Councils, orchard owners and contractors have to mow banks and rough grass too steep to stand or ride on safely. They need a tracked, radio-controlled slope mower that one person can drive from safe ground, bring on a small trailer and use for a morning among stones, wet grass and dust. It must pass under low branches and be steadied by hand while it is lashed down. It must lose its travel and cutting power when the stop button is pressed, the radio link fails or a safety lead breaks. The depots already own 24 V chargers, and the mower must work with them.

| Need | Target or limit |
|---|---|
| Yearly volume | 300 |
| Cutting width | 1000 mm nominal, no uncut strip inside it |
| Cutting height | at least 30 to 130 mm, set by radio |
| Slope | 40°, up, down and across |
| Travel speed | at least 3.5 km/h |
| Work without refilling or recharging | at least 1.5 h |
| Radio reach, open ground | at least 250 m |
| Length x width x height, controls in any position | 1450 x 1550 x 720 mm |
| Mass, empty | 360 kg |
| Sideways pull where it is held by hand | 400 N |
| On-board supply for charging | 24 V |
| Factory cost | 5000 dollars |

---

**What 40° asks**

I size everything for the full 360 kg. On a 40° bank the weight pulls downhill with 360 x 9.81 x sin 40° = 2270 N. Sideways the machine is safe. The outer track edges stand 686 mm from the middle, and 686 / tan 40° = 818 mm, which is higher than the machine itself. Lengthwise the outer road axles are 427 mm from the middle, so the centre of mass must stay below 427 / tan 40° = 509 mm, less for any offset. That keeps the heavy things low.

**Power**

Rough grass a metre wide takes something like 10 kW. For 1.5 h on batteries that is 15 kWh, or about 100 kg of lithium cells at 150 Wh/kg. At 200 dollars a kWh they would eat 3000 of the 5000 dollars. A 608 cc petrol engine weighs 38 kg and gives 42 N m at 3000 rpm, so petrol turns the blades. Hydraulic track drives would need pumps, oil and hoses beside it. A belt-driven 2500 W generator with two brushless motors steers by wire and shares the 24 V bus that the depot chargers need.

Each track has a 3.2 N m motor on a bought 30:1 worm reducer. At 75% efficiency that is 72 N m at the sprocket, and 180 N m at peak. The sprocket has 11 teeth of 60 mm pitch, so its pitch radius is 105 mm, and 40° asks 2270 x 0.105 / 2 = 119 N m a side. That is within peak but well over rated. At rated torque and full mass the climb ends near 23°, before rolling drag. A larger drive would cost more. Yet the brief asks for 40°, so each motor must give 119 / (30 x 0.75) = 5.3 N m continuously, plus rolling drag, with gearbox and controller to match. At full speed the two would take 2 x 5.3 N m x 314 rad/s = 3.3 kW, more than the generator gives or the engine can spare from the grass, so the control board slows steep climbs until the two draw no more than the generator's 2.5 kW. Until stronger drives are fitted, the mower makes only short steep climbs and mows along the bank. The spring brake on each motor holds 8 x 30 = 240 N m, twice what the slope asks.

An upright motor would reach z 608, 61 mm above the cover. Raising the cover and its throttle lever to suit would use almost all the height allowance, so the motors lie lengthwise.

**A deck that carries its own engine**

One metre-wide rotor would need a deck about 1010 mm long. Two small ones fit in 775 mm, and the extra 235 mm would take the length past 1450. Side by side, two rotors leave an uncut strip. I stagger them by 180 mm fore and aft: their circles stay 10 mm apart even as a blade swings, yet their cuts overlap by 18 mm.

With the engine fixed in the hull, the belts would run out of line over 130 mm of lift. So engine and generator stand on a folded platform welded to the deck, and everything rises together. Two B-section belts drive the spindles 1:1, which gives 80 m/s at the blade tips. A third belt drives the generator.

A clutch at the engine can't soften a stone's blow at the blade, so four short blades swing on hardened bushes. Each pulls with 0.28 kg x 0.19 m x (314 rad/s)² = 5.2 kN. The bush's spigot takes this into the bar, not the screw.

Four separate actuators could rack the deck. Instead it hangs on four 150 mm arms on two cross shafts, which tie rods keep parallel. Two self-locking push rods turn the front shaft through 112 mm levers. Deck, engine and generator come to an estimated 95 kg. On level ground, at the worst lift angle, each rod pushes 95 x 9.81 x 1.36 / 2 = 634 N, against 1500 N rated. The rods work between 207 and 304 mm, inside their 205 to 305 mm.

**Keeping the tracks on**

Each 160 mm rubber track runs on eight road wheels in two rows, which straddle its guide teeth. The wheels have no springs: at walking pace I put simplicity first, and the ride is hard. The front idler stands in a fork on a square slide, which an M20 screw pushes forward against the track's tension. It can go 30 mm back and 58 mm forward.

At peak the sprocket pulls 180 / 0.105 = 1.7 kN, and I allow 2 kN more for track tension. The load sits 53 mm outside the middle of the 6206 bearing. That makes 3.7 kN x 53 mm = 196 N m, or 74 MPa bending in the 30 mm seat of the C45 shaft. The torque adds 34 MPa of shear. Fatigue at the sharp shoulder beside the seat and at the keyed 25 mm end must still be worked out. The reducer alone locates the shaft endways, and the outboard bearing floats 1 mm each way. An 8 mm doubler inside the 3 mm side plate leads the pull into two cross members.

**Making 300 a year**

Press dies would never pay back at this number. Hull, deck, lift and covers are laser-cut and folded sheet with sawn tube, and the structural parts are welded and then powder-coated. The parts need open folds, reach for a torch, and vents in closed tubes. Bush seats are reamed, those in the cross shafts after welding.

The 4800 road wheels a year justify a pattern, so wheels and idlers are sand-cast iron and the toothed sprockets ductile iron. They have draft, fillets and turning stock. The road wheel's web is 8 mm thick so that the hub can feed the rim as it freezes; a first casting must be cut open to confirm it. Pulleys and bearing housings are turned aluminium. The 12 litre tank is rotation-moulded, with cheap moulds. Engine, tracks, gearmotors, push rods, bearings and all electrics but the control board are bought.

**Leads, hoses and the stop chain**

Two 12 V lead batteries in series make the bus, and a third starts the engine. A 150 A fuse and a contactor feed the motor controllers. The stop button opens the coil supply: the contactor drops, the brakes close, the ignition is earthed and the fuel valve shuts. The valve opens only while it is fed, so a break in its own lead also stops the engine. Deck leads pass one clip by the tank. They, the fuel hose and the throttle cable hang slack for the 130 mm of lift. The aerial stands outside the steel cover.

**Building and servicing**

The hull is welded and coated, then takes tray, lift, nose, inner wheels, idlers and drives. The deck is built complete, and the hull is lowered over it and pinned. Batteries, control box and tank follow. The tracks are levered on before the outer wheels, so the guide teeth needn't pass under those. Panels and cover close it. Later, belts come off the engine pulley through a 165 mm hole under the deck, and their tension is set with the guards on.

**Against the brief**

- Volume: not yet shown. The processes suit 300 a year without costly press tools, but welding and assembly hours have to be added up.
- Cutting width: 2 x (245 + 254) = 998 mm, met as nominal, with no strip between the rotors on a straight run. About 7° of sideslip to one side would open one, so slip on the bank is to be measured.
- Cutting height: met, 20 to 150 mm.
- Slope: peak torque and brakes suffice. Sustained climbing at 40° is missed, since it exceeds rated torque. Lengthwise balance, grip, turning, the idler forks in hard reverse, the tank's float valve and engine lubrication at 40° are to be tested.
- Speed: met on level ground, 100 rpm x 0.66 m = 4.0 km/h. Steep climbs will be slower: at 40° the generator's limit leaves at most 4.0 x 2.5 / 3.3 = 3.0 km/h. The buyers must be asked whether 3.5 km/h applies there too; if so, it is missed, and the generator must give at least 2.9 kW.
- Working time: to be tested. At an estimated 4.7 l/h the tank lasts 2.5 h.
- Radio reach: to be tested.
- Stones, wet grass and dust: to be tested, above all for stones thrown past the skirts and water in the vented control box.
- Size: met, 1298 x 1372 x 652 mm, the height with the throttle lever upright.
- Mass: to be tested. The design figure is 300 kg, but my tally of parts comes nearer 326 kg. That leaves 34 kg for the clutch-brake and stronger drives, so the first machine must be weighed.
- Hand pull: the rail holds. If one leg of the grab rail took all 400 N, 400 x 62 / 546 = 45 MPa, and S235 yields at 235 MPa. The thin cover that carries it is to be tested. Lashing points are still to be chosen.
- Charging: the 24 V bus meets the voltage, and a grommeted hole lets the charger's lead in. Its connector is still to be chosen and tested with the depots' chargers.
- Stopping: the button's circuit cuts travel and engine power. For a broken lead the need is missed: a break at the fuel valve leaves travel on, and one at the contactor leaves the blades turning. The control board must watch each safety lead and cut both. Response to lost radio is to be tested.
- Cost: not costed; parts and labour must be priced before release. Petrol power, lead batteries, bought gearmotors, unsprung wheels and die-free sheet work serve it; the clutch-brake and stronger drives will add to it.

The trade-offs are mine. There is no blade clutch or blade brake, so the blades turn whenever the engine runs and coast after a stop. That can maim whoever steadies the mower, so an electric clutch-brake must drive the cutter belts only while radio and stop chain both feed it, and brake them otherwise. Its room on the 80 mm shaft and the stopping time have to be worked out. The tracks leave 187 mm uncut beside a wall. With the left side low on a 40° bank and the tank over about a quarter full, the cap's roll-over valve shuts the vent. With that vent alone the engine could starve, so a second one stands at the top of the tank's right end. Its float hangs open at 40° while dry, and shuts it when petrol floods it with the right side low. A hose leads from it through the right side plate, above the track.

**Open points**

The model that follows still lacks these, and all hold up its release:
- blade clutch-brake
- stronger track drives
- watch on every safety lead

design.py (build123d, millimetres) builds the pieces and their assembly, and ends with product, the parts list, where each made piece names the folder of its shop programs. Its other words: bodies: what moves as one, the first standing still; joins: how the copies of a body hold; joints: a tree, each at 0 in the pose drawn; loops: pins that close a linkage; couples: gears, screws, belts and cables; followers: pushed along until they touch; cables: drawn only; order: each copy with the way it comes from, and how far; show: about six seconds of the product at work; yearly: how many are made in a year; spec: the ratings, loads, sizes and flows of such a product; drives: what moves each axis; unit: two parts of one bought reducer or screw. Part 1 of 5:

FILE: design.py
"""Tracked radio-controlled slope mower, petrol-electric, 1000 mm cut. +x is forward, +y the machine's left."""

import math
from collections import defaultdict
from contextlib import contextmanager
from functools import cache

from build123d import *


# ---------------------------------------------------------------- stock and standard sizes
# Sheet gauges; a bend has one thickness as its inside radius, unless one is named.
T_SKIN, T_BOX, T_TRAY, T_DECK, T_SIDE, T_SHELF, T_PLATE, T_HEAVY, T_DOUBLER, T_PACKING = 1.52, 1.9, 2.28, 2.66, 3.04, 3.42, 4.76, 6.35, 7.94, 9.53
T_SHIELD, T_CRANK = 0.91, T_PACKING
CLEAR = {3: 3.4, 4: 4.5, 6: 6.6, 8: 9, 10: 11}  # clearance holes, ISO 273
PITCH = {3: 0.5, 4: 0.7, 5: 0.8, 6: 1, 8: 1.25, 10: 1.5, 20: 2.5}  # coarse threads
LEAD = 0.5  # lead-in on shaft ends and bores
FIT = 0.01  # taken off a shaft that slides into its bore, added to one that is pressed
SEAT_FIT = 0.02  # interference of a pressed outer ring, play of a keyed hub
BUSH_FIT = 0.04  # a sintered bush is sold so much over its H7 seat (r7)
WHEEL_BEARING, SPINDLE_BEARING, DRIVE_BEARING = (20, 42, 12), (25, 52, 15), (30, 62, 16)  # 6004, 6205, 6206: bore, outside, width
WHEEL_CLIP = (44.5, 1.85, 1.75, 4.1, 5.9, 7.1)  # DIN 472 42: groove diameter and width, ring thickness and width, lug, gap
DRIVE_CLIP = (65, 2.15, 2, 5.5, 7.3, 8.1)  # DIN 472 62
SHAFT_CLIP = (28.6, 1.6, 1.5, 3.5, 5, 4.2)  # DIN 471 30
SEAL_BORE, SEAL_D, SEAL_W = 35, 47, 7  # DIN 3760 AS 35 x 47 x 7
KEY_W, KEY_H, KEY_SUNK, KEY_HUB = 8, 7, 4, 3.3  # DIN 6885 A 8 x 7, with its depths in shaft and hub
KEY_L, LONG_KEY_L = 32, 50
WASHER = {5: (5.3, 10, 1), 8: (8.4, 16, 1.6), 10: (10.5, 20, 2)}  # ISO 7089: bore, outside, thickness
LARGE_WASHER = {8: (8.4, 24, 2)}  # ISO 7093
HEAVY_WASHER = {8: (8.4, 23, 4), 10: (11.5, 36, 4)}  # on shaft ends and blade pivots: DIN 6340 M8, and 7/16 inch
HEX = {5: (8, 3.5, 4.7, 6.2), 6: (10, 4, 5.2, 7), 8: (13, 5.3, 6.8, 9.2), 10: (16, 6.4, 8.4, 11.4), 20: (30, 12.5, 10, 10)}  # across flats, head, nut, nut with its insert
BUTTON_HEAD, PAN_HEAD = (10.5, 3.3, 4), {3: (5.6, 2.4), 4: (8, 3.1)}  # ISO 7380 M6 with its socket, ISO 7045
COUNTERSUNK_HEAD = (22.4, 6)  # ISO 10642 M10, with its socket
CLINCH_NUT = {4: (5.4, 0.9, 7.9, 2), 6: (8.7, 0.9, 11, 4)}  # self-clinching: shank and body, diameter and height
WELD_NUT, WELD_STUD = (10.5, 0.9, 14, 6.5), (12, 7.5, 1)  # DIN 929 M8: hole, pilot, across flats, height; ISO 13918 M6: length, flange and its height
CARRIAGE_BOLT, SQUARE_HOLE = (90, 26, 24, 5, 6), 10.5  # DIN 603 M10: length, thread, head and its height, square neck
SHOULDER_SCREW = {6: (5, 9.5, 3.9, 2.4, 10, 4.5, 3)}  # ISO 7379: thread, neck and head, each across and long; socket
# Grommets, by their hole: bore, flange, flange thickness, groove.
GROMMETS = {12: (8, 16, 2, 2), 14: (8, 18, 2, 3.1), 19: (12, 24, 2, 4), 20: (15, 25, 2, 2), 22: (16, 27, 2, 3.1), 30: (24, 37, 2.2, 2), 78: (52, 86, 2, 2)}
P_CLIPS, P_CLIP_W, P_CLIP_T, P_CLIP_WALL = {12: 15, 22: 20}, 15, 2, 2.8  # by their bore: from the loom to the screw
FOAM_W, FOAM_T, FOAM_FITTED = 25, 6, 4  # squeezed by a third
RACE_GAP = 0.25  # between the two rings of a bearing
SIDES = (-1, 1)  # right, left
NAMES = ("right", "left")

# ---------------------------------------------------------------- running gear
TRACK_Y, TRACK_W, LINKS, LINK = 606, 160, 48, 60  # rubber track 160 x 60 x 48
CARCASS, LUG_H, CORD = 12, 12.5, 10  # the steel cords lie CORD outside the running face
LUG_BARS = [(-5, 63, 34, 34), (6, 27, 32, 38), (0, 46, 54, 22)]  # three bars make a tread lug: along, across, length, width
LUG_DRAFT = 28
GUIDE_TOOTH, GUIDE_TOOTH_Y = (26, 22, 30), 22  # length, width, height; their roots run 3 from the road wheels' rims
GUIDE_TIP, GUIDE_TIP_Y = (6.5, 10), 20
SPROCKET_HOLE = (30, 18)
WHEEL_R, WHEEL_SPAN, AXLES = 67, 854, 4
WHEEL_Z = LUG_H + CARCASS + WHEEL_R
AXLE_X = [WHEEL_SPAN * (k / (AXLES - 1) - 0.5) for k in range(AXLES)]
HUB_L, HUB_LIP, HUB_LIP_D = 33, 3, 34  # hub of wheels and idlers, with the lip that their bearings stop on
WHEEL_IN, WHEEL_RIM_W, WHEEL_RIM_T, WHEEL_RECESS, WHEEL_HUB_D, WHEEL_BACK_D = 25, 22, 7, 8.5, 68, 56
WHEEL_WEB = 8  # the hub feeds the rim through the web as the casting freezes
WHEEL_RIBS, WHEEL_RIB_W, WHEEL_RIB_H = 8, 7, 6.5
CAST_FILLET, RIB_FILLET, CAST_DRAFT = 3, 2, 4
AXLE_D, SHOULDER_D, END_THREAD = 34.925, 26, 22  # END_THREAD: depth of the tapped holes in shaft ends
SPROCKET_X, SPROCKET_Z, TEETH, SPOKES, SPOKE_ANGLE, TOOTH_ANGLE = -521, 330, 11, 4, -10, 18
SPROCKET_R = TEETH * LINK / (2 * math.pi) - CORD
TOOTH_H, TOOTH_ROOT, TOOTH_TIP, SPROCKET_W, SPROCKET_RIM, SPROCKET_BEAD = 13, 26, 12, 14, 19, 20
SPOKE_W, SPOKE_RIB, SPROCKET_HUB_D, SPROCKET_HUB_L, WINDOW_R = 24, 11, 58, 36, 9
IDLER_X, IDLER_R, IDLER_W, IDLER_RIM, IDLER_WEB, IDLER_HUB_D, IDLER_SPOKES, IDLER_SPOKE_W = 488, 80, 20, 9, 7, 76, 6, 16

# ---------------------------------------------------------------- hull
HULL_Y, HULL_TOP, LIP_Y = 518, 497, 545
INNER_Y = HULL_Y - T_SIDE
TAIL = [(-566, 495), (-604, 461), (-604, 273), (-546, 218)]  # rear panel's outer face, from the top down: x, z
NOSE = [(565, 496), (648, 395), (648, 306), (531, 179)]
LIP_X, KEEL_X = (-562, 569), (-495, 524)
SHELF_X, SHELF_Y, SHELF_Z = (-482, 498), 642, 172.7
BEAM_W, BEAM_WALL, BEAM_L = 44.45, 2.5, 944
BEAM_H = 60.325
BEAM_BEVEL, SHELF_NOTCH = 23, (26, 32)  # beam and shelf stay 26 behind the guide teeth of the front run; half the notch's floor and mouth
BEAM_Z = SHELF_Z - T_SHELF - BEAM_H / 2
RAIL_W, RAIL_H, RAIL_WALL, RAIL_L, RAIL_AT, RAIL_SLOPE = 25.4, 50.8, 1.6, 904, (-2, 306.5), 2.3
RAIL_HOLES, RAIL_HOLE_D = [(-180, -7), (402, 12)], 11
GUSSET_X, FRONT_GUSSET_X, GUSSET_L, GUSSET_H, GUSSET_TOP, GUSSET_TOE, GUSSET_R = (-472, -132), 441, 117, 112, 18, 17, 105
FRONT_GUSSET_H, FRONT_GUSSET_TOE, FRONT_GUSSET_RUN = 85, 9, 70
PEDESTAL_X, PEDESTAL_Z, PEDESTAL_HOLE, PEDESTAL_HOLE_AT = (12, 359), 241, 10, (616, 226)
GUIDE, GUIDE_WALL, GUIDE_X = 50.8, 4.3, 160
IDLER_Z = PEDESTAL_Z + GUIDE / 2
PEDESTAL_Y = TRACK_Y + GUIDE / 2
SLIDE, SLIDE_WALL, SLIDE_X, SLIDE_CAP = 41.275, 3, 86, 36
FORK_W, FORK_BACK, FORK_TIP, FORK_H, FORK_TIP_H, FORK_R = 102, 99, 15, 58, 42, 9
FORK_IN = FORK_W / 2 - T_HEAVY
SLIDE_L = IDLER_X - FORK_BACK - SLIDE_X - T_PLATE
LUG_X, LUG_T, TENSION_D, TENSION_L = 24, 20.637, 20, 120
TAKE_UP = (PEDESTAL_X[1] + FORK_BACK - IDLER_X, LUG_X + TENSION_L - SLIDE_X)  # until the fork meets the guide, or the screw's head the lug
UNSCREWED = LUG_X - SLIDE_X  # the tension screw leaves its thread
CHEEK = [(0, -20), (50, -20), (50, 0), (42, 3), (22, 48), (0, 48)]  # from the lug's rear foot: x, z
MEMBER, MEMBER_WALL = 31.75, 2  # cross members
FLOOR_Z, NOSE_RETURN = 240, 78
MEMBERS = [(-486, FLOOR_Z - T_TRAY - MEMBER / 2), (-545, 477), (560, 290), (523, NOSE[0][1] - T_SKIN - MEMBER / 2)]
STRINGER_X, STRINGER_Z = (380, MEMBERS[2][0] + MEMBER / 2), MEMBERS[2][1] - (MEMBER + RAIL_W) / 2
SOCKET_AT, SOCKET_GROMMET = (-500, 444), 22  # the charger's lead goes in through the left side plate
TAB_L, TAB_W, TAB_HOLE, TAB_Y, VENT_HOLE = 20, 20, 9, (-450, -105, 450), 6  # tapped tabs for rear panel, tray and nose
TRAY_TAB_X, NOSE_TAB_X = MEMBERS[0][0] + MEMBER / 2 + TAB_HOLE, MEMBERS[3][0] - MEMBER / 2 - TAB_HOLE
DOUBLER_Z = (MEMBERS[0][1] + MEMBER / 2, MEMBERS[1][1] - MEMBER / 2)
DOUBLER = [(-585, 290), (-502, DOUBLER_Z[0]), (-440, DOUBLER_Z[0]), (-440, 380), (-519, 435), (-519, DOUBLER_Z[1]), (-561, DOUBLER_Z[1]), (-585, 400)]

# ---------------------------------------------------------------- covers
PANEL_SCREW_Z = (433, 292)
VENTS, VENT_Y, VENT_PITCH, VENT_W, VENT_Z, VENT_TOP, VENT_STEP, VENT_LAST_Z = 9, 304, 24.8, 5, 288, 435, 11, 308
POWER_AT, STOP_AT, METER_AT, LAMP_AT = (211, 428), (58, 409), (-61, 409), (-216, 422)  # on the rear panel: y, z
DEVICE_HOLE, METER_HOLE, METER_BEZEL, METER_DEPTH = 22.3, (54, 27), (58, 31, 3), 22
GRILLE, GRILLE_PITCH, GRILLE_W, GRILLE_L, GRILLE_AT = 34, 29.6, 5, 74, 64
HEADLAMP_Y, HEADLAMP_Z, HEADLAMP_HOLE, HEADLAMP_STUD = 362, 350, (120, 40), 70
HEADLAMP = [(79, 0), (74, 23), (0, 28), (-74, 23), (-79, 0), (-74, -23), (0, -28), (74, -23)]
HEADLAMP_T, HEADLAMP_DEPTH, HEADLAMP_STUD_L, LENS, LENS_PITCH, LEDS = 9, 32, 12, (62, 39), 66, (4, 3)
NOSE_BOLTS = [(587, 396), (546, 226)]
NOSE_TAB_Z, NOSE_TAB_BACK, NOSE_TAB_TOP, CHIN_TAB, CHIN_TAB_H = (312, 388), 574, 408, (114, 159), 36
NOSE_Y = INNER_Y - 0.3
COVER_X, COVER_Z, COVER_Y, COVER_CREASE, COVER_R = (-566, 543), 547, 489, 522, 3.2
COVER_BOLT_X, COVER_BOLT_Y, CLIP_X, CLIP = (-517, 524), 534, (-463, 51, 492), (32, 10, 0.6)
OPENING = [(472, 165), (410, 265), (-40, 265), (-110, 165)]  # half of it
COLLAR, COLLAR_H = [(532, 177), (440, 306), (-60, 306), (-148, 190)], 9
GRAB_Y, GRAB_X, GRAB_L, GRAB_H, GRAB_D, GRAB_WALL, GRAB_R, GRAB_SUNK = (-429, 360), -535, 417, 62, 22.225, 1.8, 35, 14
POSTS, POST_COPE, COPE_D, POST_SUNK, WELD_GAP = 2, 7, 22.5, 6, 0.05
RAIL_FOOT_W, RAIL_FOOT_END = 56, 20  # a strip under the cover
POST_X = [GRAB_X + GRAB_L * (k + 1) / (POSTS + 1) for k in range(POSTS)]
FILLER_AT, FILLER_HOLE = (-308, 420), 78  # the hole passes the cap, and a grommet seals it round the neck
AERIAL_AT, AERIAL_L, AERIAL_STUD, AERIAL_HOLE = (-129, 0), 36, 12, 24  # a thin quarter-wave whip on the collar
BRACKET_X, BRACKET_Y, BRACKET_H = (25, 207), (325, 400), 23
THROTTLE_X, THROTTLE_Z, THROTTLE_SCREWS, THROTTLE_ANGLE, THROTTLE_L, THROTTLE_TRAVEL = 134, 562, 25, 20, 90, 120
THROTTLE_CABLE_Y, THROTTLE_WAY, THROTTLE_GROMMET = 332, (58, 342), 20

# ---------------------------------------------------------------- track drives
REDUCER_BOSS, REDUCER_HUB, REDUCER_BORE, REDUCER_PCD, WORM_Z, RATIO = 53, 56, 25, 95, 63, 30  # size 63 worm reducer
REDUCER_Y = INNER_Y - T_DOUBLER - REDUCER_BOSS
REDUCER = [(-72, -45), (-45, -72), (72, -72), (72, 102), (-60, 102), (-72, 88)]
REDUCER_W, MOTOR_X, MOTOR_D, MOTOR_L, MOTOR_FLANGE, BRAKE_D, BRAKE_L = 103, 95, 104, 140, 112, 103, 42.8
MOTOR_TORQUE, MOTOR_RPM, WORM_EFFICIENCY = 3.2, 3000, 0.75
HOUSING_D, HOUSING_FLANGE, HOUSING_HUB, HOUSING_L, HOUSING_SEAT, HOUSING_LIP = 120, 10, 76, 54, 43, 39
BEARING_FLOAT = 1  # the reducer locates the shaft, so the outboard bearing slides so far each way in its housing
SHAFT_END, SHAFT_COLLAR, SHAFT_COLLAR_L = 666, 38, 14
SPIGOT_D, SPIGOT_SUNK, SIDE_HOLE = 70, 3, 70.5  # the housing's spigot passes side plate and doubler, and centres the reducer

# ---------------------------------------------------------------- lift
CUT, CUT_LOW, CUT_HIGH = 120, 20, 150
PIVOT_X, PIVOT_Z, ARM, CRANK = (-182, 500), 318, 150, 112
CROSS_D, CROSS_WALL, LEVER_Y, LEVER_HUB, LEVER_END, LEVER_PLAY = 28.575, 3.5, 360, 25, 15, 0.25
CROSS_BORE = CROSS_D - 2 * CROSS_WALL
PIVOT_BUSH, LINK_BUSH = (16, 22, 16, 28, 3), (14, 20, 8, 26, 3)  # flanged sintered bushes: bore, outside, length, flange, flange thickness
RAM_PIN, LINK_HOLE, LINK_BOLT_L, SLEEVE_PLAY = (6, 30), 8.5, 35, 0.05  # shoulder screw of a push rod; each link turns on a sleeve that an M8 bolt clamps to its crank
PIVOT_COLLAR_D, PIVOT_COLLAR, PIVOT_PIN_L, BUSH_SEAT, END_PLAY = 25, 3, 20, 20, 0.5
CROSS_HALF = INNER_Y - T_PLATE - PIVOT_COLLAR - END_PLAY - PIVOT_BUSH[4]
STRAP_BOLT_Z, FRONT_PIVOT_BOLTS, PIVOT_PLATE_W = (190, 248, 274, 351), [(-27, -22), (27, -22)], 40
LINK_SLEEVE_L = LINK_BUSH[2] + 2 * END_PLAY
LINK_Y = LEVER_Y + T_CRANK / 2 + END_PLAY + LINK_BUSH[4] + T_PLATE / 2  # middle of the tie rods and deck ribs
TIE_W, TIE_LIP, TIE_NECK, EYE_R = 17, 24, 30, 18
RAM_Y, RAM_AT, RAM_IN, RAM_FORK = 478, (245, 424), 205, 21.5  # push rods of 100 stroke
RAM_EYE, RAM_HOLE, RAM_ROD, RAM_TUBE, RAM_MOTOR, RAM_CAN, RAM_GEAR, RAM_GLAND, RAM_SPEED, RAM_FORCE = 20, 6.4, 20, 33, 38, 58, 30, (34, 3), 6, 1500
LIFT_RAIL_X, LIFT_RAIL_Z, LIFT_RAIL_W, LIFT_RAIL_BOLTS, LIFT_RAIL_BOLT_Z = (-295, 260), (457, 492), (34, 56), (-276, -10, 234), 483
RAM_EAR_R, RAM_EAR_L = 11, 75


def arm_angle(cut):
    """How far the lift arms stand above level at that cutting height."""
    return math.asin((cut - (CUT_LOW + CUT_HIGH) / 2) / ARM)


def crank_pin(x, cut=CUT):
    return x + CRANK * math.sin(arm_angle(cut)), PIVOT_Z + CRANK * math.cos(arm_angle(cut))


def ram_length(cut=CUT):
    return math.dist(RAM_AT, crank_pin(PIVOT_X[1], cut))


LIFT_ANGLE = math.degrees(arm_angle(CUT))
DECK_PINS = [(x - ARM * math.cos(arm_angle(CUT)), PIVOT_Z + ARM * math.sin(arm_angle(CUT))) for x in PIVOT_X]
CRANK_PINS = [crank_pin(x) for x in PIVOT_X]
RAM_WAY = Vector(CRANK_PINS[1][0] - RAM_AT[0], 0, CRANK_PINS[1][1] - RAM_AT[1]).normalized()

# ---------------------------------------------------------------- cutter deck
DECK_X, DECK_Y, DECK_REAR_Y, DECK_TAPER_X, DECK_Z, DECK_WALL_H, DECK_REAR_H = (-280, 495), 510, 488, -60, 200, 84, 40  # front and side walls end 4 below the blades
DECK_UNDER = DECK_Z - T_DECK
RUB_BAR, RUB_BAR_X = (9.525, 19.05), (-55, 485)
SKIRT_L, SKIRT_T, SKIRT_Z, SKIRT_TEETH, SKIRT_TOOTH, SKIRT_LAND = 483, 4, (102, 194), 23, 21, 4
SKIRT_Y, SKIRT_BOLT_Z, SKIRT_BOLTS, STRIP_W = 243, 179, (-200, 0, 200), 22
RIB_X, RIB_H, EAR_R, EAR_FOOT, STIFFENER_L, STIFFENER_H = (-272, 430), 28, 20, (75, 130), 790, 40
EAR_GUSSET, EAR_GUSSET_X = [(0, 0), (108, 0), (108, 6), (12, 130), (0, 130)], (-264, DECK_PINS[1][0])  # outline, and where each stands on the deck
ENGINE_X, ENGINE_Z, ENGINE_BOLTS, ENGINE_RPM, ENGINE_TORQUE = 133, 275, 180, 3000, 42
CRANK_D, CRANK_SHOULDER, CRANK_END, CRANK_KEY, CRANK_BOLT = 25.4, 8.5, 80, 6.35, (11.11, 1.27)  # 1 x 3 5/32 inch shaft, 1/4 inch key, 7/16-20 UNF
SCREEN_D, SCREEN_Z, SCREEN_SLOTS = 212, (272, 303), 72
SUMP, SUMP_H, CASE_D, BLOWER_D, BLOWER_Z, JOURNAL_D, BARREL_Z, HEAD_X, FINS = 230, 60, 220, 296, 170, 35, 95, (240, 305), 11  # engine, from the crankshaft at its base
STARTER_AT, MUFFLER_AT, CARBURETTOR_AT, OIL_FILLER_AT, OIL_FILLER_Z, OIL_FILTER_Z = (-45, -140), (190, -160, 112), (215, 115), (-142, -88), 220, 105
CRANK_BOLT_L, CRANK_KEY_SUNK, MUFFLER_R, MUFFLER_L = 31.75, 3.4, 52, 200
TAIL_PIPE_X, TAIL_PIPE_END, TAIL_PIPE_D, TAIL_PIPE_HOLE = 322, -90, 28, 34  # it leads the exhaust down through the deck, at every cutting height
SOLENOID, SOLENOID_Z, SOLENOID_Y, REGULATOR, REGULATOR_Z, BOWL_Z, FUEL_VALVE = (44, 36, 50), 130, -192, (18, 50, 36), 32, 29, (20, 24)
PLATFORM_X, PLATFORM_Y, BELT_WINDOW, BELT_WINDOW_Z, CRANK_HOLE, SOCKET_HOLE = (-165, 352), 116, (-188, 42), 253, 60, 26
STAGGER, SPINDLE_Y = 90, 245
# V-belts, ISO 4184: width, height, pitch line below the top. Their grooves, ISO 4183: depth, and the pitch diameter up to which the flanks close to the smaller angle.
BELT_B, BELT_A, GROOVE_ANGLES = (17, 11, 4.2, 15, 190), (13, 8, 3.3, 12, 118), (34, 38)
PULLEY_D, PULLEY_W, PULLEY_HUB, BELT_STEP, HUB_END = 125, 24, 48, 20, ENGINE_Z - CRANK_END - 1
BELT_Z = [DECK_Z + T_HEAVY + PULLEY_W / 2 + k * BELT_STEP for k in (0, 1)]
GENERATOR_X, GENERATOR_D, GENERATOR_H, GENERATOR_BOLTS, GENERATOR_BELT_Z = -93.4, 116, 150, (50, 146), 257
GENERATOR_PULLEY_D, GENERATOR_PULLEY_W, GENERATOR_SHAFT, GENERATOR_KEY, GENERATOR_FLANGE = 90, 20, 17, 5, 8
GENERATOR_KEY_L, GENERATOR_KEY_SUNK, GENERATOR_KEY_HUB, GENERATOR_POSTS = 16, 3, 2.3, 40
GENERATOR_TRAVEL = (-10, 20)  # from 20 of take-up in the belt to 40 of slack
GENERATOR_END = GENERATOR_BELT_Z - GENERATOR_PULLEY_W / 2 + 1 - ENGINE_Z
JOCKEY_AT, JOCKEY_D, JOCKEY_SLIDE, JOCKEY_HUB, JOCKEY_W = (-115, 134), 76, (128, 32), (10.1, 18, 24.4), 22  # left idler, from the crankshaft
JOCKEY_TRAVEL = (-15, 30)  # from 10 of slack in the belt to 28 of take-up
JACK_TIP = JOCKEY_AT[0] - JOCKEY_SLIDE[0] / 2
JACK_X, JACK_Z, JACK_H, JACK_L, JACK_W, JACK_TONGUE, JACK_LIP_R = JACK_TIP + JOCKEY_TRAVEL[0] - 1 - T_HEAVY / 2, 20, 32, 60, 24, 16, 8
GUARD_X, GUARD_Y, GUARD_Z, GUARD_FOOT, GUARD_FOOT_Y, GUARD_NOTCH_Z, GUARD_BOLT_Y = (-186, 42), (119, 322), 266, 25, 190, 236, (230, 300)
HATCH_W, HATCH_HOLE, HATCH_PCD, HUB_HOLE = 226, 165, 188, 52  # the belts go on and off through this hole
BLADE_PIVOT, BLADE_REACH, BLADE_ROOT, BLADE_EDGE, BLADE_EDGE_FROM, BEVEL, BEVEL_LAND = 150, 103, 28, 25, 36, 30, 0.5
BLADE_HOLE, BLADE_SINK, BLADE_PLAY, BAR_W, BAR_BOLTS, BAR_HOLE = 24.5, 32, 0.4, 56, 48, 16
BLADE_BUSH_D, BLADE_BUSH_HEAD, BLADE_BUSH_SUNK = 24, 29.4, 0.3
BAR_Z = CUT + T_HEAVY + BLADE_PLAY
SPINDLE_FLANGE, SPINDLE_FLANGE_T, SPINDLE_PILOT, SPINDLE_SHOULDER, SPACER_D = 68, 10, 5, 32, 31.75
SPINDLE_Z = BAR_Z + T_HEAVY  # underside of the spindle's flange
CUP_D, CUP_FLANGE, CUP_FLANGE_T, CUP_PCD, CUP_LIP, CUP_LIP_D, CUP_Z = 64, 100, 12, 82, 3, 44, 145
BEARING_Z = (CUP_Z + CUP_LIP, DECK_UNDER - SPINDLE_BEARING[2])
PULLEY_Z = (BELT_Z[0] - PULLEY_W / 2, BELT_Z[1] + PULLEY_W / 2)

# ---------------------------------------------------------------- rear compartment
FLOOR_X, TRAY_Y, TRAY_SHELF_Z, TRAY_LIP, TRAY_FLANGE_X, TRAY_EAR_X, TRAY_EAR_Z = -558, 345, 335, 38, -470, -273, (184, 228)
TRAY_BOLTS, TRAY_EAR_Y, PACKING = [(-287, 197), (-287, 216)], INNER_Y - T_PACKING, (26, 42)  # the tray goes in between the doublers
TANK_X, TANK_Y, TANK_TOP, TANK_EAR_Y, TANK_EAR_Z, TANK_R, TANK_WALL = (-368, -248), (-220, 335), 530, 465, 458, 14, 4
NECK_D, NECK_Z, NECK_PITCH, CAP_Z, OUTLET_AT, OUTLET_D = 52, 590, 3, (571, 586, 599, 624), (sum(TANK_Y) / 2, 495), 19
NECK_HOLE, NECK_FLANGE, TANK_PAD_L = 44, (58, 4), 90
TAP_D, TAP_L, TAP_STEM, TAP_BARB, TAP_LEVER = 20, 26, 18, 18, (30, 6, 12)
TAP_STEM_D, GROMMET_LIP = 13, 0.8  # the stem squeezes the tank's grommet by a seventh
PICKUP_D, PICKUP_HOSE, PICKUP_Y = 18, 5, -130  # a weight on 320 of soft hose follows the petrol to either end of the tank
BREATHER_AT, BREATHER_STEM, BREATHER_H, BREATHER_BARB, BREATHER_HOSE = (-308, -188), 26, 9, 14, 8  # second vent, for banks with the filler on the low side
BREATHER_WAY, BREATHER_GROMMET = (-340, 474), 14  # its hose leaves through the right side plate, above the track
TANK_CHEEK_Y, TANK_STOP_X, TANK_STOP_Z = [y + s * (1.5 + T_SHELF / 2) for s, y in zip(SIDES, TANK_Y)], (-306, -266), 372
SHIELD_Z = (300, 524)
HOSE_D, HOSE_CLAMP, FUEL_INLET = 11, (11, 12.2, 7), (CARBURETTOR_AT[0], CARBURETTOR_AT[1] + 68, BARREL_Z - 45)
TANK_STRAP_Y, TANK_STRAP_W, STRAP_T, STRAP_END, TANK_GROOVE, TANK_BOLT_Z = (-105, 168), 25.4, 1.5, 12, 4, 312
BATTERY, BATTERY_Y, BATTERY_POST = (181, 77, 167), -254, (-76, 24, 8)  # 12 V 20 Ah
BATTERY_X, BULKHEAD_PAD_AT = TANK_X[0] - FOAM_FITTED - BATTERY[0] / 2, (-232, 275)  # foam on the bulkhead presses them to the tray's rear stop
POST_THREAD, POST_FUSE, BATTERY_PAD_L = 12, (22, 22, 11), 220
BATTERY_STRAP_X, BATTERY_STRAP_W, BATTERY_FOOT, BATTERY_STOP = -435, 40, 24, (200, 22)
DRIVER_X, DRIVER_Y, DRIVER, DRIVER_BOLTS, DRIVER_POSTS = -478, (232, 345), (150, 90, 45), 132, 22  # their fins stand 23 apart, before the rear louvres
BOX_X, BOX_Y, BOX_H, BOX_FLANGE, BOX_SCREWS = (-552, -392), (-70, 155), 95, 18, 90
BOX_MID = sum(BOX_X) / 2
BOX_FLOOR = FLOOR_Z + T_BOX
BOX_BOLTS = [(-520, 143), (-408, 143)]
BOX_GROMMET, LID_GROMMET, GROMMET_X, GROMMET_Z = 30, 12, (-520, -472, -424), 302
BOX_VENTS = (7, 26, 5, 40)  # count, pitch, width, height
FUSE_AT, CONTACTOR_AT, UNIT_BOLTS, RECEIVER_AT = (-520, -18), (-462, -18), 70, (-410, -40)
FAN_AT, FAN, FAN_BOLTS, FAN_BORE, FILTER_T = (-472, 85), (60, 25), 50, 57, 5
BOARD, BOARD_AT, BOARD_HOLES, STANDOFF_D, STANDOFF_L = (144, 100, 1.6), (-472, 82), (134, 90), 4.2, 10
BOARD_Z = FLOOR_Z + STANDOFF_L
# Keyed plugs on the control board: x, y from its middle.
PLUGS = {"supply": (-48, -41), "panel": (-22, -42), "receiver": (4, -42), "coils": (27, -42), "engine": (48, -42),
         "right drive": (-48, 42), "left drive": (-24, 42), "lamps": (-4, 42), "fan": (10, 42), "right lift": (30, 41), "left lift": (50, 41)}
FAN_LEAD_AT = (BOARD_AT[0] + PLUGS["fan"][0], BOARD_AT[1] + PLUGS["fan"][1] + 8)
SIDE_LOOM, SIDE_CLIP_AT, RAIL_CLIP_X, RAIL_CLIP_Y, STUD_AT = 12, (-278, 445), (-70, 120), 490, (400, 387)  # clips of the lamp and lift leads
DECK_LOOM, LOOM_AT, LOOM_BRACKET, LOOM_BOLTS = 22, (-290, -285, 405), (50, 30, 102), (30, 19)  # clip of the leads that go down to the deck

THROTTLE_W, TERMINAL_BOX, TERMINAL_BOX_X = 12, (28, 44, 44), 30
UNIT_FOOT, UNIT_POSTS, FUSE_W, FUSE_H, FUSE_WAYS, CONTACTOR_W, CONTACTOR_H, RECEIVER, COAX_PLUG = 4, 32, 52, 22, (-18, 0, 18), 44, 52, (28, 44, 15), 8
STOP_TRAVEL, POWER_TRAVEL, DEVICE_D, DEVICE_THREAD, DEVICE_NUT = 5, 3, 22, 16, (29, 5)
POWER_SWITCH, STOP_SWITCH, SIGNAL_LAMP = (25, 2.2, 30, (17.2, 7.2)), (52, 4, 47, (18.2, 14)), (30, 4, 36, (20, 2))  # collar, its height, depth behind the panel, recess
MOTOR_BOX, HARNESS_Z = (SPROCKET_X + MOTOR_X + TERMINAL_BOX_X, SPROCKET_Z + WORM_Z + MOTOR_D / 2 + 6), 482
BEND = 3.6  # radius of a cable's bends, in diameters
PLUG_Z = BOARD_Z + BOARD[2]
VALVE_LEAD, VALVE_LEAD_Z = SUMP / 2 + 5, 8  # the fuel valve's lead goes round the sump's left and rear, away from the muffler

# ---------------------------------------------------------------- sketches that several pieces share
def strip(points, t, radius=None):
    """Section of folded sheet: points run along one face, and the metal lies to their left."""
    points = [Vector(p) for p in points]
    ways = [(b - a).normalized() for a, b in zip(points, points[1:])]
    lefts = [Vector(-w.Y, w.X) for w in ways]
    others = [p + (a + b) * (t / (1 + a.dot(b))) for p, a, b in zip(points, lefts[:1] + lefts, lefts + lefts[-1:])]
    with BuildSketch() as section:
        Polygon(*points, *others[::-1], align=None)
        for k in range(1, len(points) - 1):
            inner, outer = (others[k], points[k]) if ways[k - 1].cross(ways[k]).Z > 0 else (points[k], others[k])
            fillet(section.vertices().sort_by_distance(outer)[0], (radius or t) + t)
            fillet(section.vertices().sort_by_distance(inner)[0], radius or t)
    return section.sketch


def flange(a, b, z, t, height, foot=0):
    """Section of a flange folded down from the edge a to b of a sheet whose top lies at z and to the edge's left, with a foot turned outward."""
    a, b = Vector(*a, z), Vector(*b, z)
    way = (b - a).normalized()
    path = [(-t, 0), (2 * t, 0), *([(2 * t, t - height), (2 * t + foot, t - height)] if foot else [(2 * t, -height)])]
    return Plane(origin=b, x_dir=(way.Y, -way.X, 0), z_dir=-way) * strip(path[::-1], t)


def turning(*points):
    """Half section of a round piece about z, from (radius, z) or (radius, z, chamfer)."""
    corners = []
    for k, (r, z, *broken) in enumerate(points):
        here = Vector(r, z)
        corners += [here + (Vector(points[j % len(points)][:2]) - here).normalized() * broken[0] for j in (k - 1, k + 1)] if broken else [here]
    with BuildSketch(Plane.XZ) as half:
        Polygon(*corners, align=None)
    return half.sketch


def end_hole(z, way, d, depth=END_THREAD):
    """Half section of a tapped hole in the shaft end at z, from its mouth to the drill's point."""
    core, drilled = (d - PITCH[d]) / 2, depth + 4 * PITCH[d]
    return [(d / 2, z), (d / 2, z + way * depth), (core, z + way * depth), (core, z + way * drilled), (0, z + way * (drilled + 0.6 * core))]


def hub_bore(z):
    """Half section of the bore for two wheel bearings and their circlip, from the mouth down to the hub's back at z."""
    r, seat = (WHEEL_BEARING[1] - SEAT_FIT) / 2, z + HUB_LIP + 2 * WHEEL_BEARING[2]
    return [(r, z + HUB_L, LEAD), (r, seat + WHEEL_CLIP[1]), (WHEEL_CLIP[0] / 2, seat + WHEEL_CLIP[1]), (WHEEL_CLIP[0] / 2, seat), (r, seat), (r, z + HUB_LIP), (HUB_LIP_D / 2, z + HUB_LIP), (HUB_LIP_D / 2, z)]


def vee(pitch_d, z, belt):
    """Half section of a pulley groove, going up."""
    width, _, top, depth, limit = belt
    r, floor = pitch_d / 2 + top, width / 2 - depth * math.tan(math.radians(GROOVE_ANGLES[pitch_d > limit] / 2))
    return [(r, z - width / 2), (r - depth, z - floor), (r - depth, z + floor), (r, z + width / 2)]


def keyway(bore, width, depth):
    """Section of a hub's keyway, toward +x."""
    with BuildSketch() as way:
        Rectangle(bore / 2 + depth, width, align=(Align.MIN, Align.CENTER))
    return way.sketch


def web(*ends):
    """Outline drawn straight from round end to round end, anticlockwise: x, y, radius."""
    with BuildSketch() as outline:
        add(Face(loop(ends)))
    return outline.sketch


def loop(wheels):
    """A closed band, anticlockwise round wheels (x, y, radius); one of negative radius presses on its back."""
    runs, edges = [], []
    for (x0, y0, r0), (x1, y1, r1) in zip(wheels, [*wheels[1:], wheels[0]]):
        heading = math.atan2(y1 - y0, x1 - x0) - math.asin((r1 - r0) / math.hypot(x1 - x0, y1 - y0))
        out = Vector(math.sin(heading), -math.cos(heading))
        runs.append((Vector(x0, y0) + out * r0, Vector(x1, y1) + out * r1))
    for (a, b), (c, _) in zip(runs, [*runs[1:], runs[0]]):
        edges += [Edge.make_line(a, b), Edge.make_tangent_arc(b, b - a, c)]
    return Wire(edges)


def windows(inner, outer, spokes, spoke_w, radius):
    """The openings between the spokes of a cast wheel."""
    with BuildSketch() as openings:
        Circle(outer)
        Circle(inner, mode=Mode.SUBTRACT)
        with PolarLocations(outer / 2, spokes):
            Rectangle(outer + 2, spoke_w, mode=Mode.SUBTRACT)
        fillet(openings.vertices().filter_by(lambda v: not any(abs(v.X - r) < 1e-3 and abs(v.Y) < 1e-3 for r in (inner, outer))), radius)
    return openings.sketch


def inside_corners(shape):
    """The sharp hollow edges of a casting."""
    sides = defaultdict(list)
    for face in shape.faces():
        for edge in face.edges():
            sides[edge].append((face.normal_at(edge @ 0.5), edge % 0.5))
    return [edge for edge, ((normal, along), *others) in sides.items() if any(normal.cross(other).dot(along) < -0.3 for other, _ in others)]


def mirrored(half):
    """A whole plan, anticlockwise, from its left half."""
    return [*half, *[(x, -y) for x, y in half[::-1]]]


def edges_of(corners):
    return list(zip(corners, [*corners[1:], corners[0]]))


def grid(at, size):
    return [(at[0] + i * size[0] / 2, at[1] + j * size[1] / 2) for i in SIDES for j in SIDES]


def ring(at, d, count=4, start=45):
    return [(at[0] + d / 2 * math.cos(math.radians(start + 360 * k / count)), at[1] + d / 2 * math.sin(math.radians(start + 360 * k / count))) for k in range(count)]


def facet(line, k):
    """The plane of a folded panel's face from line[k] to line[k + 1]: x runs down it, z points out of the hull."""
    (x0, z0), (x1, z1) = line[k], line[k + 1]
    way = Vector(x1 - x0, 0, z1 - z0).normalized()
    return Plane(origin=(x0, 0, z0), x_dir=way, z_dir=Vector(-way.Z, 0, way.X) * math.copysign(1, x0))


def on_deck(s, x, y):
    """A place of the left rotor's drive, given from the crankshaft, for either side: the right one is turned half round."""
    return ENGINE_X + s * x, s * y


UP, DOWN = (Align.CENTER, Align.CENTER, Align.MIN), (Align.CENTER, Align.CENTER, Align.MAX)
SPINDLES = [on_deck(s, -STAGGER, SPINDLE_Y) for s in SIDES]
GUARD_BOLTS = [(x, y) for x in (GUARD_X[0] - GUARD_FOOT + 10, GUARD_X[1] + GUARD_FOOT - 10) for y in GUARD_BOLT_Y]
ENGINE_SCREWS, GENERATOR_SCREWS = grid((ENGINE_X, 0), (ENGINE_BOLTS, ENGINE_BOLTS)), grid((GENERATOR_X + sum(GENERATOR_TRAVEL) / 2, 0), GENERATOR_BOLTS)
BATTERY_HALF = 1.5 * BATTERY[1] + 0.3
BATTERY_BOLTS = [(BATTERY_STRAP_X, BATTERY_Y + s * (BATTERY_HALF + BATTERY_FOOT - 8)) for s in SIDES]
DRIVER_SCREWS = [(DRIVER_X + s * DRIVER_BOLTS / 2, y) for y in DRIVER_Y for s in SIDES]
UNIT_SCREWS = [(x, y + s * UNIT_BOLTS / 2) for x, y in (FUSE_AT, CONTACTOR_AT) for s in SIDES]
TRAY_NUTS = [*BATTERY_BOLTS, *DRIVER_SCREWS, *UNIT_SCREWS, *BOX_BOLTS]
LOOM_SCREWS = [(LOOM_AT[0] + s * LOOM_BOLTS[0] / 2, LOOM_AT[1] - LOOM_BOLTS[1]) for s in SIDES]
FAN_SCREWS = grid(FAN_AT, (FAN_BOLTS, FAN_BOLTS))
LID_SCREWS = grid((BOX_MID, sum(BOX_Y) / 2), (BOX_SCREWS, BOX_Y[1] - BOX_Y[0] + 2 * BOX_FLANGE - 14))
TAB_SEATS = [facet(TAIL, 0).shift_origin(facet(TAIL, 0).from_local_coords((math.dist(*TAIL[:2]) / 2, 0))), *[facet(TAIL, 1).shift_origin((TAIL[1][0], 0, z)) for z in PANEL_SCREW_Z]]
SIDE_BOLTS = [*[(PIVOT_X[0], z) for z in STRAP_BOLT_Z], *[(PIVOT_X[1] + x, PIVOT_Z + z) for x, z in FRONT_PIVOT_BOLTS], *TRAY_BOLTS, *NOSE_BOLTS, SIDE_CLIP_AT]


# ---------------------------------------------------------------- hull
@cache
def side_plate():
    """Outer face on y = 0, with the lip that the cover lies on."""
    t, top = T_SIDE, HULL_TOP - 2 * T_SIDE
    tail = [(x + T_SKIN, z) for x, z in TAIL[1:3]]
    shoulder = TAIL[0][0] + 1.5 * T_SKIN - (TAIL[0][1] - top) * (TAIL[0][0] - TAIL[1][0]) / (TAIL[0][1] - TAIL[1][1])
    with BuildPart() as plate:
        with BuildSketch(Plane.XZ):
            Polygon((shoulder, top), (tail[0][0], tail[0][1] - 1), (tail[1][0], tail[1][1] + 1), (KEEL_X[0], SHELF_Z), (KEEL_X[0], SHELF_Z - T_SHELF), (KEEL_X[1], SHELF_Z - T_SHELF), *NOSE[:0:-1], (LIP_X[1], top), align=None)
            with Locations((SPROCKET_X, SPROCKET_Z)):
                Circle(SIDE_HOLE / 2, mode=Mode.SUBTRACT)
            with Locations(*ring((SPROCKET_X, SPROCKET_Z), REDUCER_PCD)):
                Circle(CLEAR[8] / 2, mode=Mode.SUBTRACT)
            with Locations(*SIDE_BOLTS, *[(x, LIFT_RAIL_BOLT_Z) for x in LIFT_RAIL_BOLTS]):
                Circle(CLEAR[6] / 2, mode=Mode.SUBTRACT)
        extrude(amount=-t)
        extrude(Plane.YZ.offset(LIP_X[0]) * strip([(t, top - 1), (t, HULL_TOP), (HULL_Y - LIP_Y, HULL_TOP)], t), amount=LIP_X[1] - LIP_X[0], dir=(1, 0, 0))
        with Locations(*[(x, HULL_Y - COVER_BOLT_Y, HULL_TOP) for x in COVER_BOLT_X]):
            Hole(CLEAR[6] / 2, 2 * t)
    return plate.part


@cache
def make_right_side_plate():
    with BuildPart() as plate:
        add(side_plate())
        with Locations(Plane.XZ * Pos(*BREATHER_WAY)):
            Hole(BREATHER_GROMMET / 2)
    return plate.part


@cache
def make_left_side_plate():
    with BuildPart() as plate:
        add(side_plate())
        mirror(about=Plane.XZ, mode=Mode.REPLACE)
        with Locations(Plane.XZ * Pos(*SOCKET_AT)):
            Hole(SOCKET_GROMMET / 2)
    return plate.part


@cache
def make_doubler():
    """Leads the pull of the track from the drive's bearing into the two rear cross members; x and y are the mower's x and z."""
    with BuildPart() as doubler:
        with BuildSketch():
            Polygon(*DOUBLER, align=None)
            with Locations((SPROCKET_X, SPROCKET_Z)):
                Circle(SIDE_HOLE / 2, mode=Mode.SUBTRACT)
            with Locations(*ring((SPROCKET_X, SPROCKET_Z), REDUCER_PCD)):
                Circle(CLEAR[8] / 2, mode=Mode.SUBTRACT)
        extrude(amount=T_DOUBLER / 2, both=True)
    return doubler.part


def box_tube(w, h, wall):
    with BuildSketch() as section:
        RectangleRounded(w, h, 1.5 * wall)
        RectangleRounded(w - 2 * wall, h - 2 * wall, 0.5 * wall, mode=Mode.SUBTRACT)
    return section.sketch


@cache
def make_cross_member():
    with BuildPart() as tube:
        extrude(Plane.XZ * box_tube(MEMBER, MEMBER, MEMBER_WALL), amount=INNER_Y, both=True)
        with Locations((0, 0, -MEMBER / 2)):
            Hole(VENT_HOLE / 2, 2 * MEMBER_WALL)  # vents the tube for welding and drains it
    return tube.part


@cache
def make_stringer():
    """Leads a side load on the front wheels from gusset and side rail into the front cross member."""
    with BuildPart() as tube:
        extrude(Plane.YZ * box_tube(RAIL_H, RAIL_W, RAIL_WALL), amount=STRINGER_X[1] - STRINGER_X[0])
    return tube.part


@cache
def make_side_rail():
    with BuildPart() as tube:
        extrude(Plane.YZ * box_tube(RAIL_W, RAIL_H, RAIL_WALL), amount=RAIL_L / 2, both=True)
        with BuildSketch(Plane.XZ):
            with Locations(*RAIL_HOLES):
                Circle(RAIL_HOLE_D / 2)
        extrude(amount=RAIL_W, both=True, mode=Mode.SUBTRACT)
    return tube.part


@cache
def make_track_beam():
    with BuildPart() as tube:
        extrude(Plane.YZ * box_tube(BEAM_W, BEAM_H, BEAM_WALL), amount=BEAM_L / 2, both=True)
        split(bisect_by=Plane(origin=(BEAM_L / 2, 0, BEAM_H / 2), z_dir=Vector(1, 0, 0).rotate(Axis.Y, BEAM_BEVEL)), keep=Keep.BOTTOM)
    return tube.part


@cache
def make_shelf():
    """As it lies on the left; the right one is turned over."""
    front, floor, lane = (SHELF_X[1] - SHELF_X[0]) / 2, BEAM_L / 2 - sum(SHELF_X) / 2, TRACK_Y - (HULL_Y + SHELF_Y) / 2
    with BuildPart() as shelf:
        with BuildSketch():
            RectangleRounded(2 * front, SHELF_Y - HULL_Y, 3)
            with Locations((0, lane)):
                Polygon(*mirrored([(front, SHELF_NOTCH[1]), (floor, SHELF_NOTCH[0])]), align=None, mode=Mode.SUBTRACT)
        extrude(amount=T_SHELF / 2, both=True)
    return shelf.part


@cache
def make_gusset():
    with BuildPart() as gusset:
        with BuildSketch():
            with BuildLine():
                Polyline((GUSSET_TOP, GUSSET_H), (0, GUSSET_H), (0, 0), (GUSSET_L, 0), (GUSSET_L, GUSSET_TOE))
                RadiusArc((GUSSET_L, GUSSET_TOE), (GUSSET_TOP, GUSSET_H), GUSSET_R)
            make_face()
        extrude(amount=T_PLATE / 2, both=True)
    return gusset.part


@cache
def make_front_gusset():
    """Lower than the others, so that the idler can slide back over it."""
    with BuildPart() as gusset:
        with BuildSketch():
            with BuildLine():
                Polyline((GUSSET_TOE, FRONT_GUSSET_H), (0, FRONT_GUSSET_H), (0, 0), (GUSSET_L, 0), (GUSSET_L, FRONT_GUSSET_TOE), (FRONT_GUSSET_RUN, FRONT_GUSSET_TOE))
                RadiusArc((FRONT_GUSSET_RUN, FRONT_GUSSET_TOE), (GUSSET_TOE, FRONT_GUSSET_H), FRONT_GUSSET_H)
            make_face()
        extrude(amount=T_PLATE / 2, both=True)
    return gusset.part


@cache
def make_pedestal():
    """Top on z = 0, open toward the side plate at y = 0."""
    t, half, reach = T_SHELF, (PEDESTAL_X[1] - PEDESTAL_X[0]) / 2 - 2 * T_SHELF, PEDESTAL_Y - HULL_Y - 2 * T_SHELF
    corners = [(half, 0), (half, reach), (-half, reach), (-half, 0)]
    with BuildPart() as pedestal:
        with BuildSketch():
            Polygon(*corners, align=None)
        extrude(amount=-t)
        for a, b in edges_of(corners)[:3]:
            extrude(flange(a, b, 0, t, PEDESTAL_Z - SHELF_Z), amount=math.dist(a, b))
        with BuildSketch(Plane.XZ.offset(-reach - t)):  # the outer wall runs on, to close the corners
            with Locations((0, -3 * t)):
                Rectangle(2 * half + 4 * t, PEDESTAL_Z - SHELF_Z - 3 * t, align=(Align.CENTER, Align.MAX))
        extrude(amount=-t)
        with Locations(Plane.YZ * Pos(PEDESTAL_HOLE_AT[0] - HULL_Y, PEDESTAL_HOLE_AT[1] - PEDESTAL_Z)):
            Hole(PEDESTAL_HOLE / 2)
    return pedestal.part


@cache
def make_guide():
    with BuildPart() as tube:
        extrude(Plane.YZ * box_tube(GUIDE, GUIDE, GUIDE_WALL), amount=PEDESTAL_X[1] - GUIDE_X)
    return tube.part


@cache
def make_tension_lug():
    with BuildPart() as lug:
        Box(GUIDE, GUIDE, LUG_T)
        Hole(TENSION_D / 2)
    return lug.part

@cache
def make_lug_cheek():
    with BuildPart() as cheek:
        with BuildSketch() as outline:
            Polygon(*CHEEK, align=None)
            fillet(outline.vertices(), 3)
        extrude(amount=T_PLATE / 2, both=True)
    return cheek.part


@cache
def make_tapped_tab():
    """Its welded edge lies on x = 0."""
    with BuildPart() as tab:
        with BuildSketch() as outline:
            Rectangle(TAB_L, TAB_W, align=(Align.MIN, Align.CENTER))
            fillet(outline.vertices().group_by(Axis.X)[-1], 4)
            with Locations((TAB_HOLE, 0)):
                Circle(6 / 2, mode=Mode.SUBTRACT)
        extrude(amount=T_HEAVY / 2, both=True)
    return tab.part


@cache
def make_road_axle():
    r, shoulder = WHEEL_BEARING[0] / 2 - FIT / 2, WHEEL_IN + HUB_LIP
    end = shoulder + 2 * WHEEL_BEARING[2] - LEAD
    half = [(AXLE_D / 2, BEAM_W / 2, LEAD), (SHOULDER_D / 2, BEAM_W / 2), (SHOULDER_D / 2, shoulder), (r, shoulder), (r, end, LEAD), *end_hole(end, -1, 8)]
    with BuildPart() as axle:
        revolve(turning((0, 0), (AXLE_D / 2, 0), *half), Axis.Z)
        mirror(about=Plane.XY)
    return axle.part


# ---------------------------------------------------------------- wheels and tensioners
def wheel_section(stock=0):
    """Half section of a road wheel without its bore; stock is left on the faces that are turned."""
    lean = math.tan(math.radians(CAST_DRAFT))
    back, mid = HUB_L - WHEEL_RIM_W, HUB_L - WHEEL_RIM_W / 2
    low, high, rim = HUB_L - WHEEL_RECESS - WHEEL_WEB, HUB_L - WHEEL_RECESS, WHEEL_R - WHEEL_RIM_T
    tread = [(WHEEL_R + stock, back), (WHEEL_R + stock + 0.5, mid), (WHEEL_R + stock, HUB_L + stock)] if stock else [(WHEEL_R, back), (WHEEL_R, HUB_L)]
    roots = [(WHEEL_BACK_D / 2 + low * lean, low), (rim - (low - back) * lean, low), (rim - (HUB_L - high) * lean, high), (WHEEL_HUB_D / 2 + (HUB_L - high) * lean, high)]
    with BuildSketch(Plane.XZ) as half:
        Polygon((0, -stock), (WHEEL_BACK_D / 2 - stock * lean, -stock), *roots[:2], (rim, back), *tread, (rim + stock * lean, HUB_L + stock), *roots[2:], (WHEEL_HUB_D / 2 - stock * lean, HUB_L + stock), (0, HUB_L + stock), align=None)
        fillet([half.vertices().sort_by_distance(p)[0] for p in roots], CAST_FILLET)
    return half.sketch


def wheel_casting(stock=0):
    web_top = HUB_L - WHEEL_RECESS
    with BuildPart() as casting:
        revolve(wheel_section(stock), Axis.Z)
        with BuildSketch(Plane.XY.offset(web_top - 1)):
            with PolarLocations((WHEEL_HUB_D / 2 + WHEEL_R - WHEEL_RIM_T) / 2, WHEEL_RIBS):
                Rectangle(WHEEL_R - WHEEL_HUB_D / 2, WHEEL_RIB_W)
        extrude(amount=WHEEL_RIB_H + 1, taper=2 * CAST_DRAFT)
        fillet(inside_corners(casting.part), RIB_FILLET)
    return casting.part


@cache
def make_road_wheel():
    with BuildPart() as wheel:
        add(wheel_casting())
        revolve(turning((0, 0), (0, HUB_L), (HUB_LIP_D, HUB_L + 1), (WHEEL_BEARING[1] / 2 + 1, HUB_L), *hub_bore(0)), Axis.Z, mode=Mode.SUBTRACT)
    return wheel.part


def idler_casting(stock=0):
    lean, hub, rim = math.tan(math.radians(CAST_DRAFT)), IDLER_HUB_D / 2, IDLER_R - IDLER_RIM
    roots = [(rim - (IDLER_W - IDLER_WEB) / 2 * lean, IDLER_WEB / 2), (hub + (HUB_L - IDLER_WEB) / 2 * lean, IDLER_WEB / 2)]
    with BuildPart() as casting:
        with BuildSketch(Plane.XZ) as half:
            Polygon((0, 0), (IDLER_R + 1.25 * stock, 0), (IDLER_R + stock, IDLER_W / 2), (rim, IDLER_W / 2), *roots, (hub - stock * lean, HUB_L / 2 + stock), (0, HUB_L / 2 + stock), align=None)
            fillet([half.vertices().sort_by_distance(p)[0] for p in roots], CAST_FILLET)
        revolve(axis=Axis.Z)
        extrude(windows(hub + 6, rim - 6, IDLER_SPOKES, IDLER_SPOKE_W, 5), amount=IDLER_WEB, taper=-CAST_DRAFT, mode=Mode.SUBTRACT)
        mirror(about=Plane.XY)
    return casting.part


@cache
def make_idler():
    with BuildPart() as idler:
        add(idler_casting())
        revolve(turning((0, -HUB_L / 2), (0, HUB_L / 2), (HUB_LIP_D, HUB_L / 2 + 1), (WHEEL_BEARING[1] / 2 + 1, HUB_L / 2), *hub_bore(-HUB_L / 2)), Axis.Z, mode=Mode.SUBTRACT)
    return idler.part


def sprocket_casting(stock=0):
    """Rim with teeth, four ribbed spokes and the hub; the first spoke lies along x."""
    inner, root = SPROCKET_R - SPROCKET_RIM, SPROCKET_R - 4
    with BuildPart() as casting:
        Cone(SPROCKET_R, SPROCKET_R - LEAD, SPROCKET_W / 2, align=UP)
        with BuildSketch():
            with PolarLocations(0, TEETH, TOOTH_ANGLE):
                Polygon((root, -TOOTH_ROOT / 2 - 1), (SPROCKET_R + TOOTH_H, -TOOTH_TIP / 2), (SPROCKET_R + TOOTH_H, TOOTH_TIP / 2), (root, TOOTH_ROOT / 2 + 1), align=None)
        extrude(amount=SPROCKET_W / 2, taper=CAST_DRAFT)
        extrude(windows(SPROCKET_HUB_D / 2 + 5, inner, SPOKES, SPOKE_W, WINDOW_R), amount=SPROCKET_W, taper=-CAST_DRAFT, mode=Mode.SUBTRACT)
        revolve(turning((inner + 2, 0), (inner + 13, 0), (inner + 11, SPROCKET_BEAD / 2), (inner + 4, SPROCKET_BEAD / 2)), Axis.Z)
        with BuildSketch():
            with PolarLocations((inner + 30) / 2, SPOKES):
                Rectangle(inner - 12, SPOKE_RIB)
        extrude(amount=SPROCKET_BEAD / 2, taper=2 * CAST_DRAFT)
        Cone(SPROCKET_HUB_D / 2 + 1, SPROCKET_HUB_D / 2 - stock / SPROCKET_HUB_L * 2, SPROCKET_HUB_L / 2 + stock, align=UP)
        mirror(about=Plane.XY)
        fillet(inside_corners(casting.part), RIB_FILLET)
    return casting.part


@cache
def make_sprocket():
    r, half = (DRIVE_BEARING[0] + SEAT_FIT) / 2, SPROCKET_HUB_L / 2
    with BuildPart() as sprocket:
        add(sprocket_casting())
        revolve(turning((0, -half), (r + LEAD, -half), (r, LEAD - half), (r, half - LEAD), (r + LEAD, half), (0, half)), Axis.Z, mode=Mode.SUBTRACT)
        extrude(keyway(DRIVE_BEARING[0], KEY_W, KEY_HUB), amount=half, both=True, mode=Mode.SUBTRACT)
    return sprocket.part


@cache
def make_slide():
    with BuildPart() as tube:
        extrude(Plane.YZ * box_tube(SLIDE, SLIDE, SLIDE_WALL), amount=SLIDE_L)
    return tube.part


@cache
def make_slide_cap():
    """The tension screw bears on its middle; the hole vents the slide."""
    with BuildPart() as cap:
        with BuildSketch():
            RectangleRounded(SLIDE_CAP + 2, SLIDE_CAP + 2, 4)
            Circle(T_PLATE / 2 + 0.5, mode=Mode.SUBTRACT)
        extrude(amount=T_PLATE)
    return cap.part


@cache
def make_fork_arm():
    """About the idler's axis."""
    # The fork is two arms welded together, since a brake can't close so deep a U
    with BuildPart() as fork:
        extrude(strip([(FORK_TIP, FORK_W / 2), (-FORK_BACK, FORK_W / 2), (-FORK_BACK, 0)], T_HEAVY, FORK_R), amount=FORK_H / 2, both=True)
        with BuildSketch(Plane.XZ):
            Polygon(*mirrored([(FORK_TIP, FORK_TIP_H / 2), (3 * T_HEAVY - FORK_BACK, FORK_H / 2), (-FORK_BACK, FORK_H / 2)]), align=None)
            with Locations((FORK_TIP, 0)):
                SlotCenterToCenter(2 * FORK_TIP, CLEAR[10], mode=Mode.SUBTRACT)
        extrude(amount=FORK_W, both=True, mode=Mode.INTERSECT)
    return fork.part


@cache
def make_idler_axle():
    r, shoulder, end = WHEEL_BEARING[0] / 2 - FIT / 2, HUB_LIP - HUB_L / 2, FORK_IN - LEAD
    with BuildPart() as axle:
        revolve(turning(*end_hole(-FORK_IN, 1, 10)[::-1], (SHOULDER_D / 2, -FORK_IN, LEAD), (SHOULDER_D / 2, shoulder), (r, shoulder), (r, end, LEAD), *end_hole(end, -1, 10)), Axis.Z)
    return axle.part


def sleeve(bore, outside, length):
    """Half section of a spacer, with lead-ins to its bore."""
    return turning((bore / 2, 0, 0.3), (outside / 2, 0), (outside / 2, length), (bore / 2, length, 0.3))


@cache
def make_idler_sleeve():
    with BuildPart() as spacer:
        revolve(sleeve(WHEEL_BEARING[0] + 0.2, SHOULDER_D, FORK_IN + HUB_L / 2 - HUB_LIP - 2 * WHEEL_BEARING[2]), Axis.Z)
    return spacer.part


# ---------------------------------------------------------------- track drives
@cache
def make_drive_shaft():
    """z runs outward from the sprocket's middle."""
    inner, step, end = REDUCER_Y - REDUCER_HUB + 1 - TRACK_Y, REDUCER_Y + REDUCER_HUB - TRACK_Y, SHAFT_END - TRACK_Y
    hub, collar, r = SPROCKET_HUB_L / 2, -SPROCKET_HUB_L / 2 - SHAFT_COLLAR_L, DRIVE_BEARING[0] / 2
    small, seat, free = (REDUCER_BORE - SEAT_FIT) / 2, r + FIT / 2, r - FIT / 2
    stop = HULL_Y + HOUSING_SEAT - TRACK_Y  # the seal runs on the shoulder that the bearing is pressed to
    groove = [(free, hub), (SHAFT_CLIP[0] / 2, hub), (SHAFT_CLIP[0] / 2, hub + SHAFT_CLIP[1]), (free, hub + SHAFT_CLIP[1])]
    with BuildPart() as shaft:
        revolve(turning(*end_hole(inner, 1, 10)[::-1], (small, inner, 1), (small, step), (seat, step, 1), (seat, stop), (SEAL_BORE / 2, stop, LEAD), (SEAL_BORE / 2, collar), (SHAFT_COLLAR / 2, collar, LEAD), (SHAFT_COLLAR / 2, -hub, LEAD), (free, -hub), *groove, (free, end, 1), *end_hole(end, -1, 8)), Axis.Z)
        for radius, z, length in ((r, 0, KEY_L), (REDUCER_BORE / 2, REDUCER_Y - TRACK_Y, LONG_KEY_L)):
            with BuildSketch(Plane.YZ.offset(radius - KEY_SUNK)):
                with Locations((0, z)):
                    SlotOverall(length, KEY_W, rotation=90)
            extrude(amount=2 * KEY_SUNK, mode=Mode.SUBTRACT)
    return shaft.part


@cache
def make_bearing_housing():
    """Its flange lies on z = 0; seal, bearing and circlip go in from that side."""
    r, clip, floor = (DRIVE_BEARING[1] + SEAT_FIT) / 2, HOUSING_SEAT - DRIVE_BEARING[2] - BEARING_FLOAT, HOUSING_SEAT + BEARING_FLOAT
    seal = floor + SEAL_W + LEAD
    spigot, end = SPIGOT_D / 2 - SEAT_FIT, -T_SIDE - T_DOUBLER - SPIGOT_SUNK
    bore = [(HOUSING_LIP / 2, HOUSING_L), (HOUSING_LIP / 2, seal), (SEAL_D / 2 - FIT, seal), (SEAL_D / 2 - FIT, floor, LEAD), (r, floor), (r, clip), (DRIVE_CLIP[0] / 2, clip), (DRIVE_CLIP[0] / 2, clip - DRIVE_CLIP[1]), (r, clip - DRIVE_CLIP[1]), (r, end, 1)]
    with BuildPart() as housing:
        revolve(turning((spigot, end, 1), (spigot, 0), (HOUSING_D / 2, 0, LEAD), (HOUSING_D / 2, HOUSING_FLANGE, 1), (HOUSING_HUB / 2, HOUSING_FLANGE), (HOUSING_HUB / 2, HOUSING_L, 2), *bore), Axis.Z)
        with Locations(*ring((0, 0), REDUCER_PCD)):
            Hole(CLEAR[8] / 2)
    return housing.part
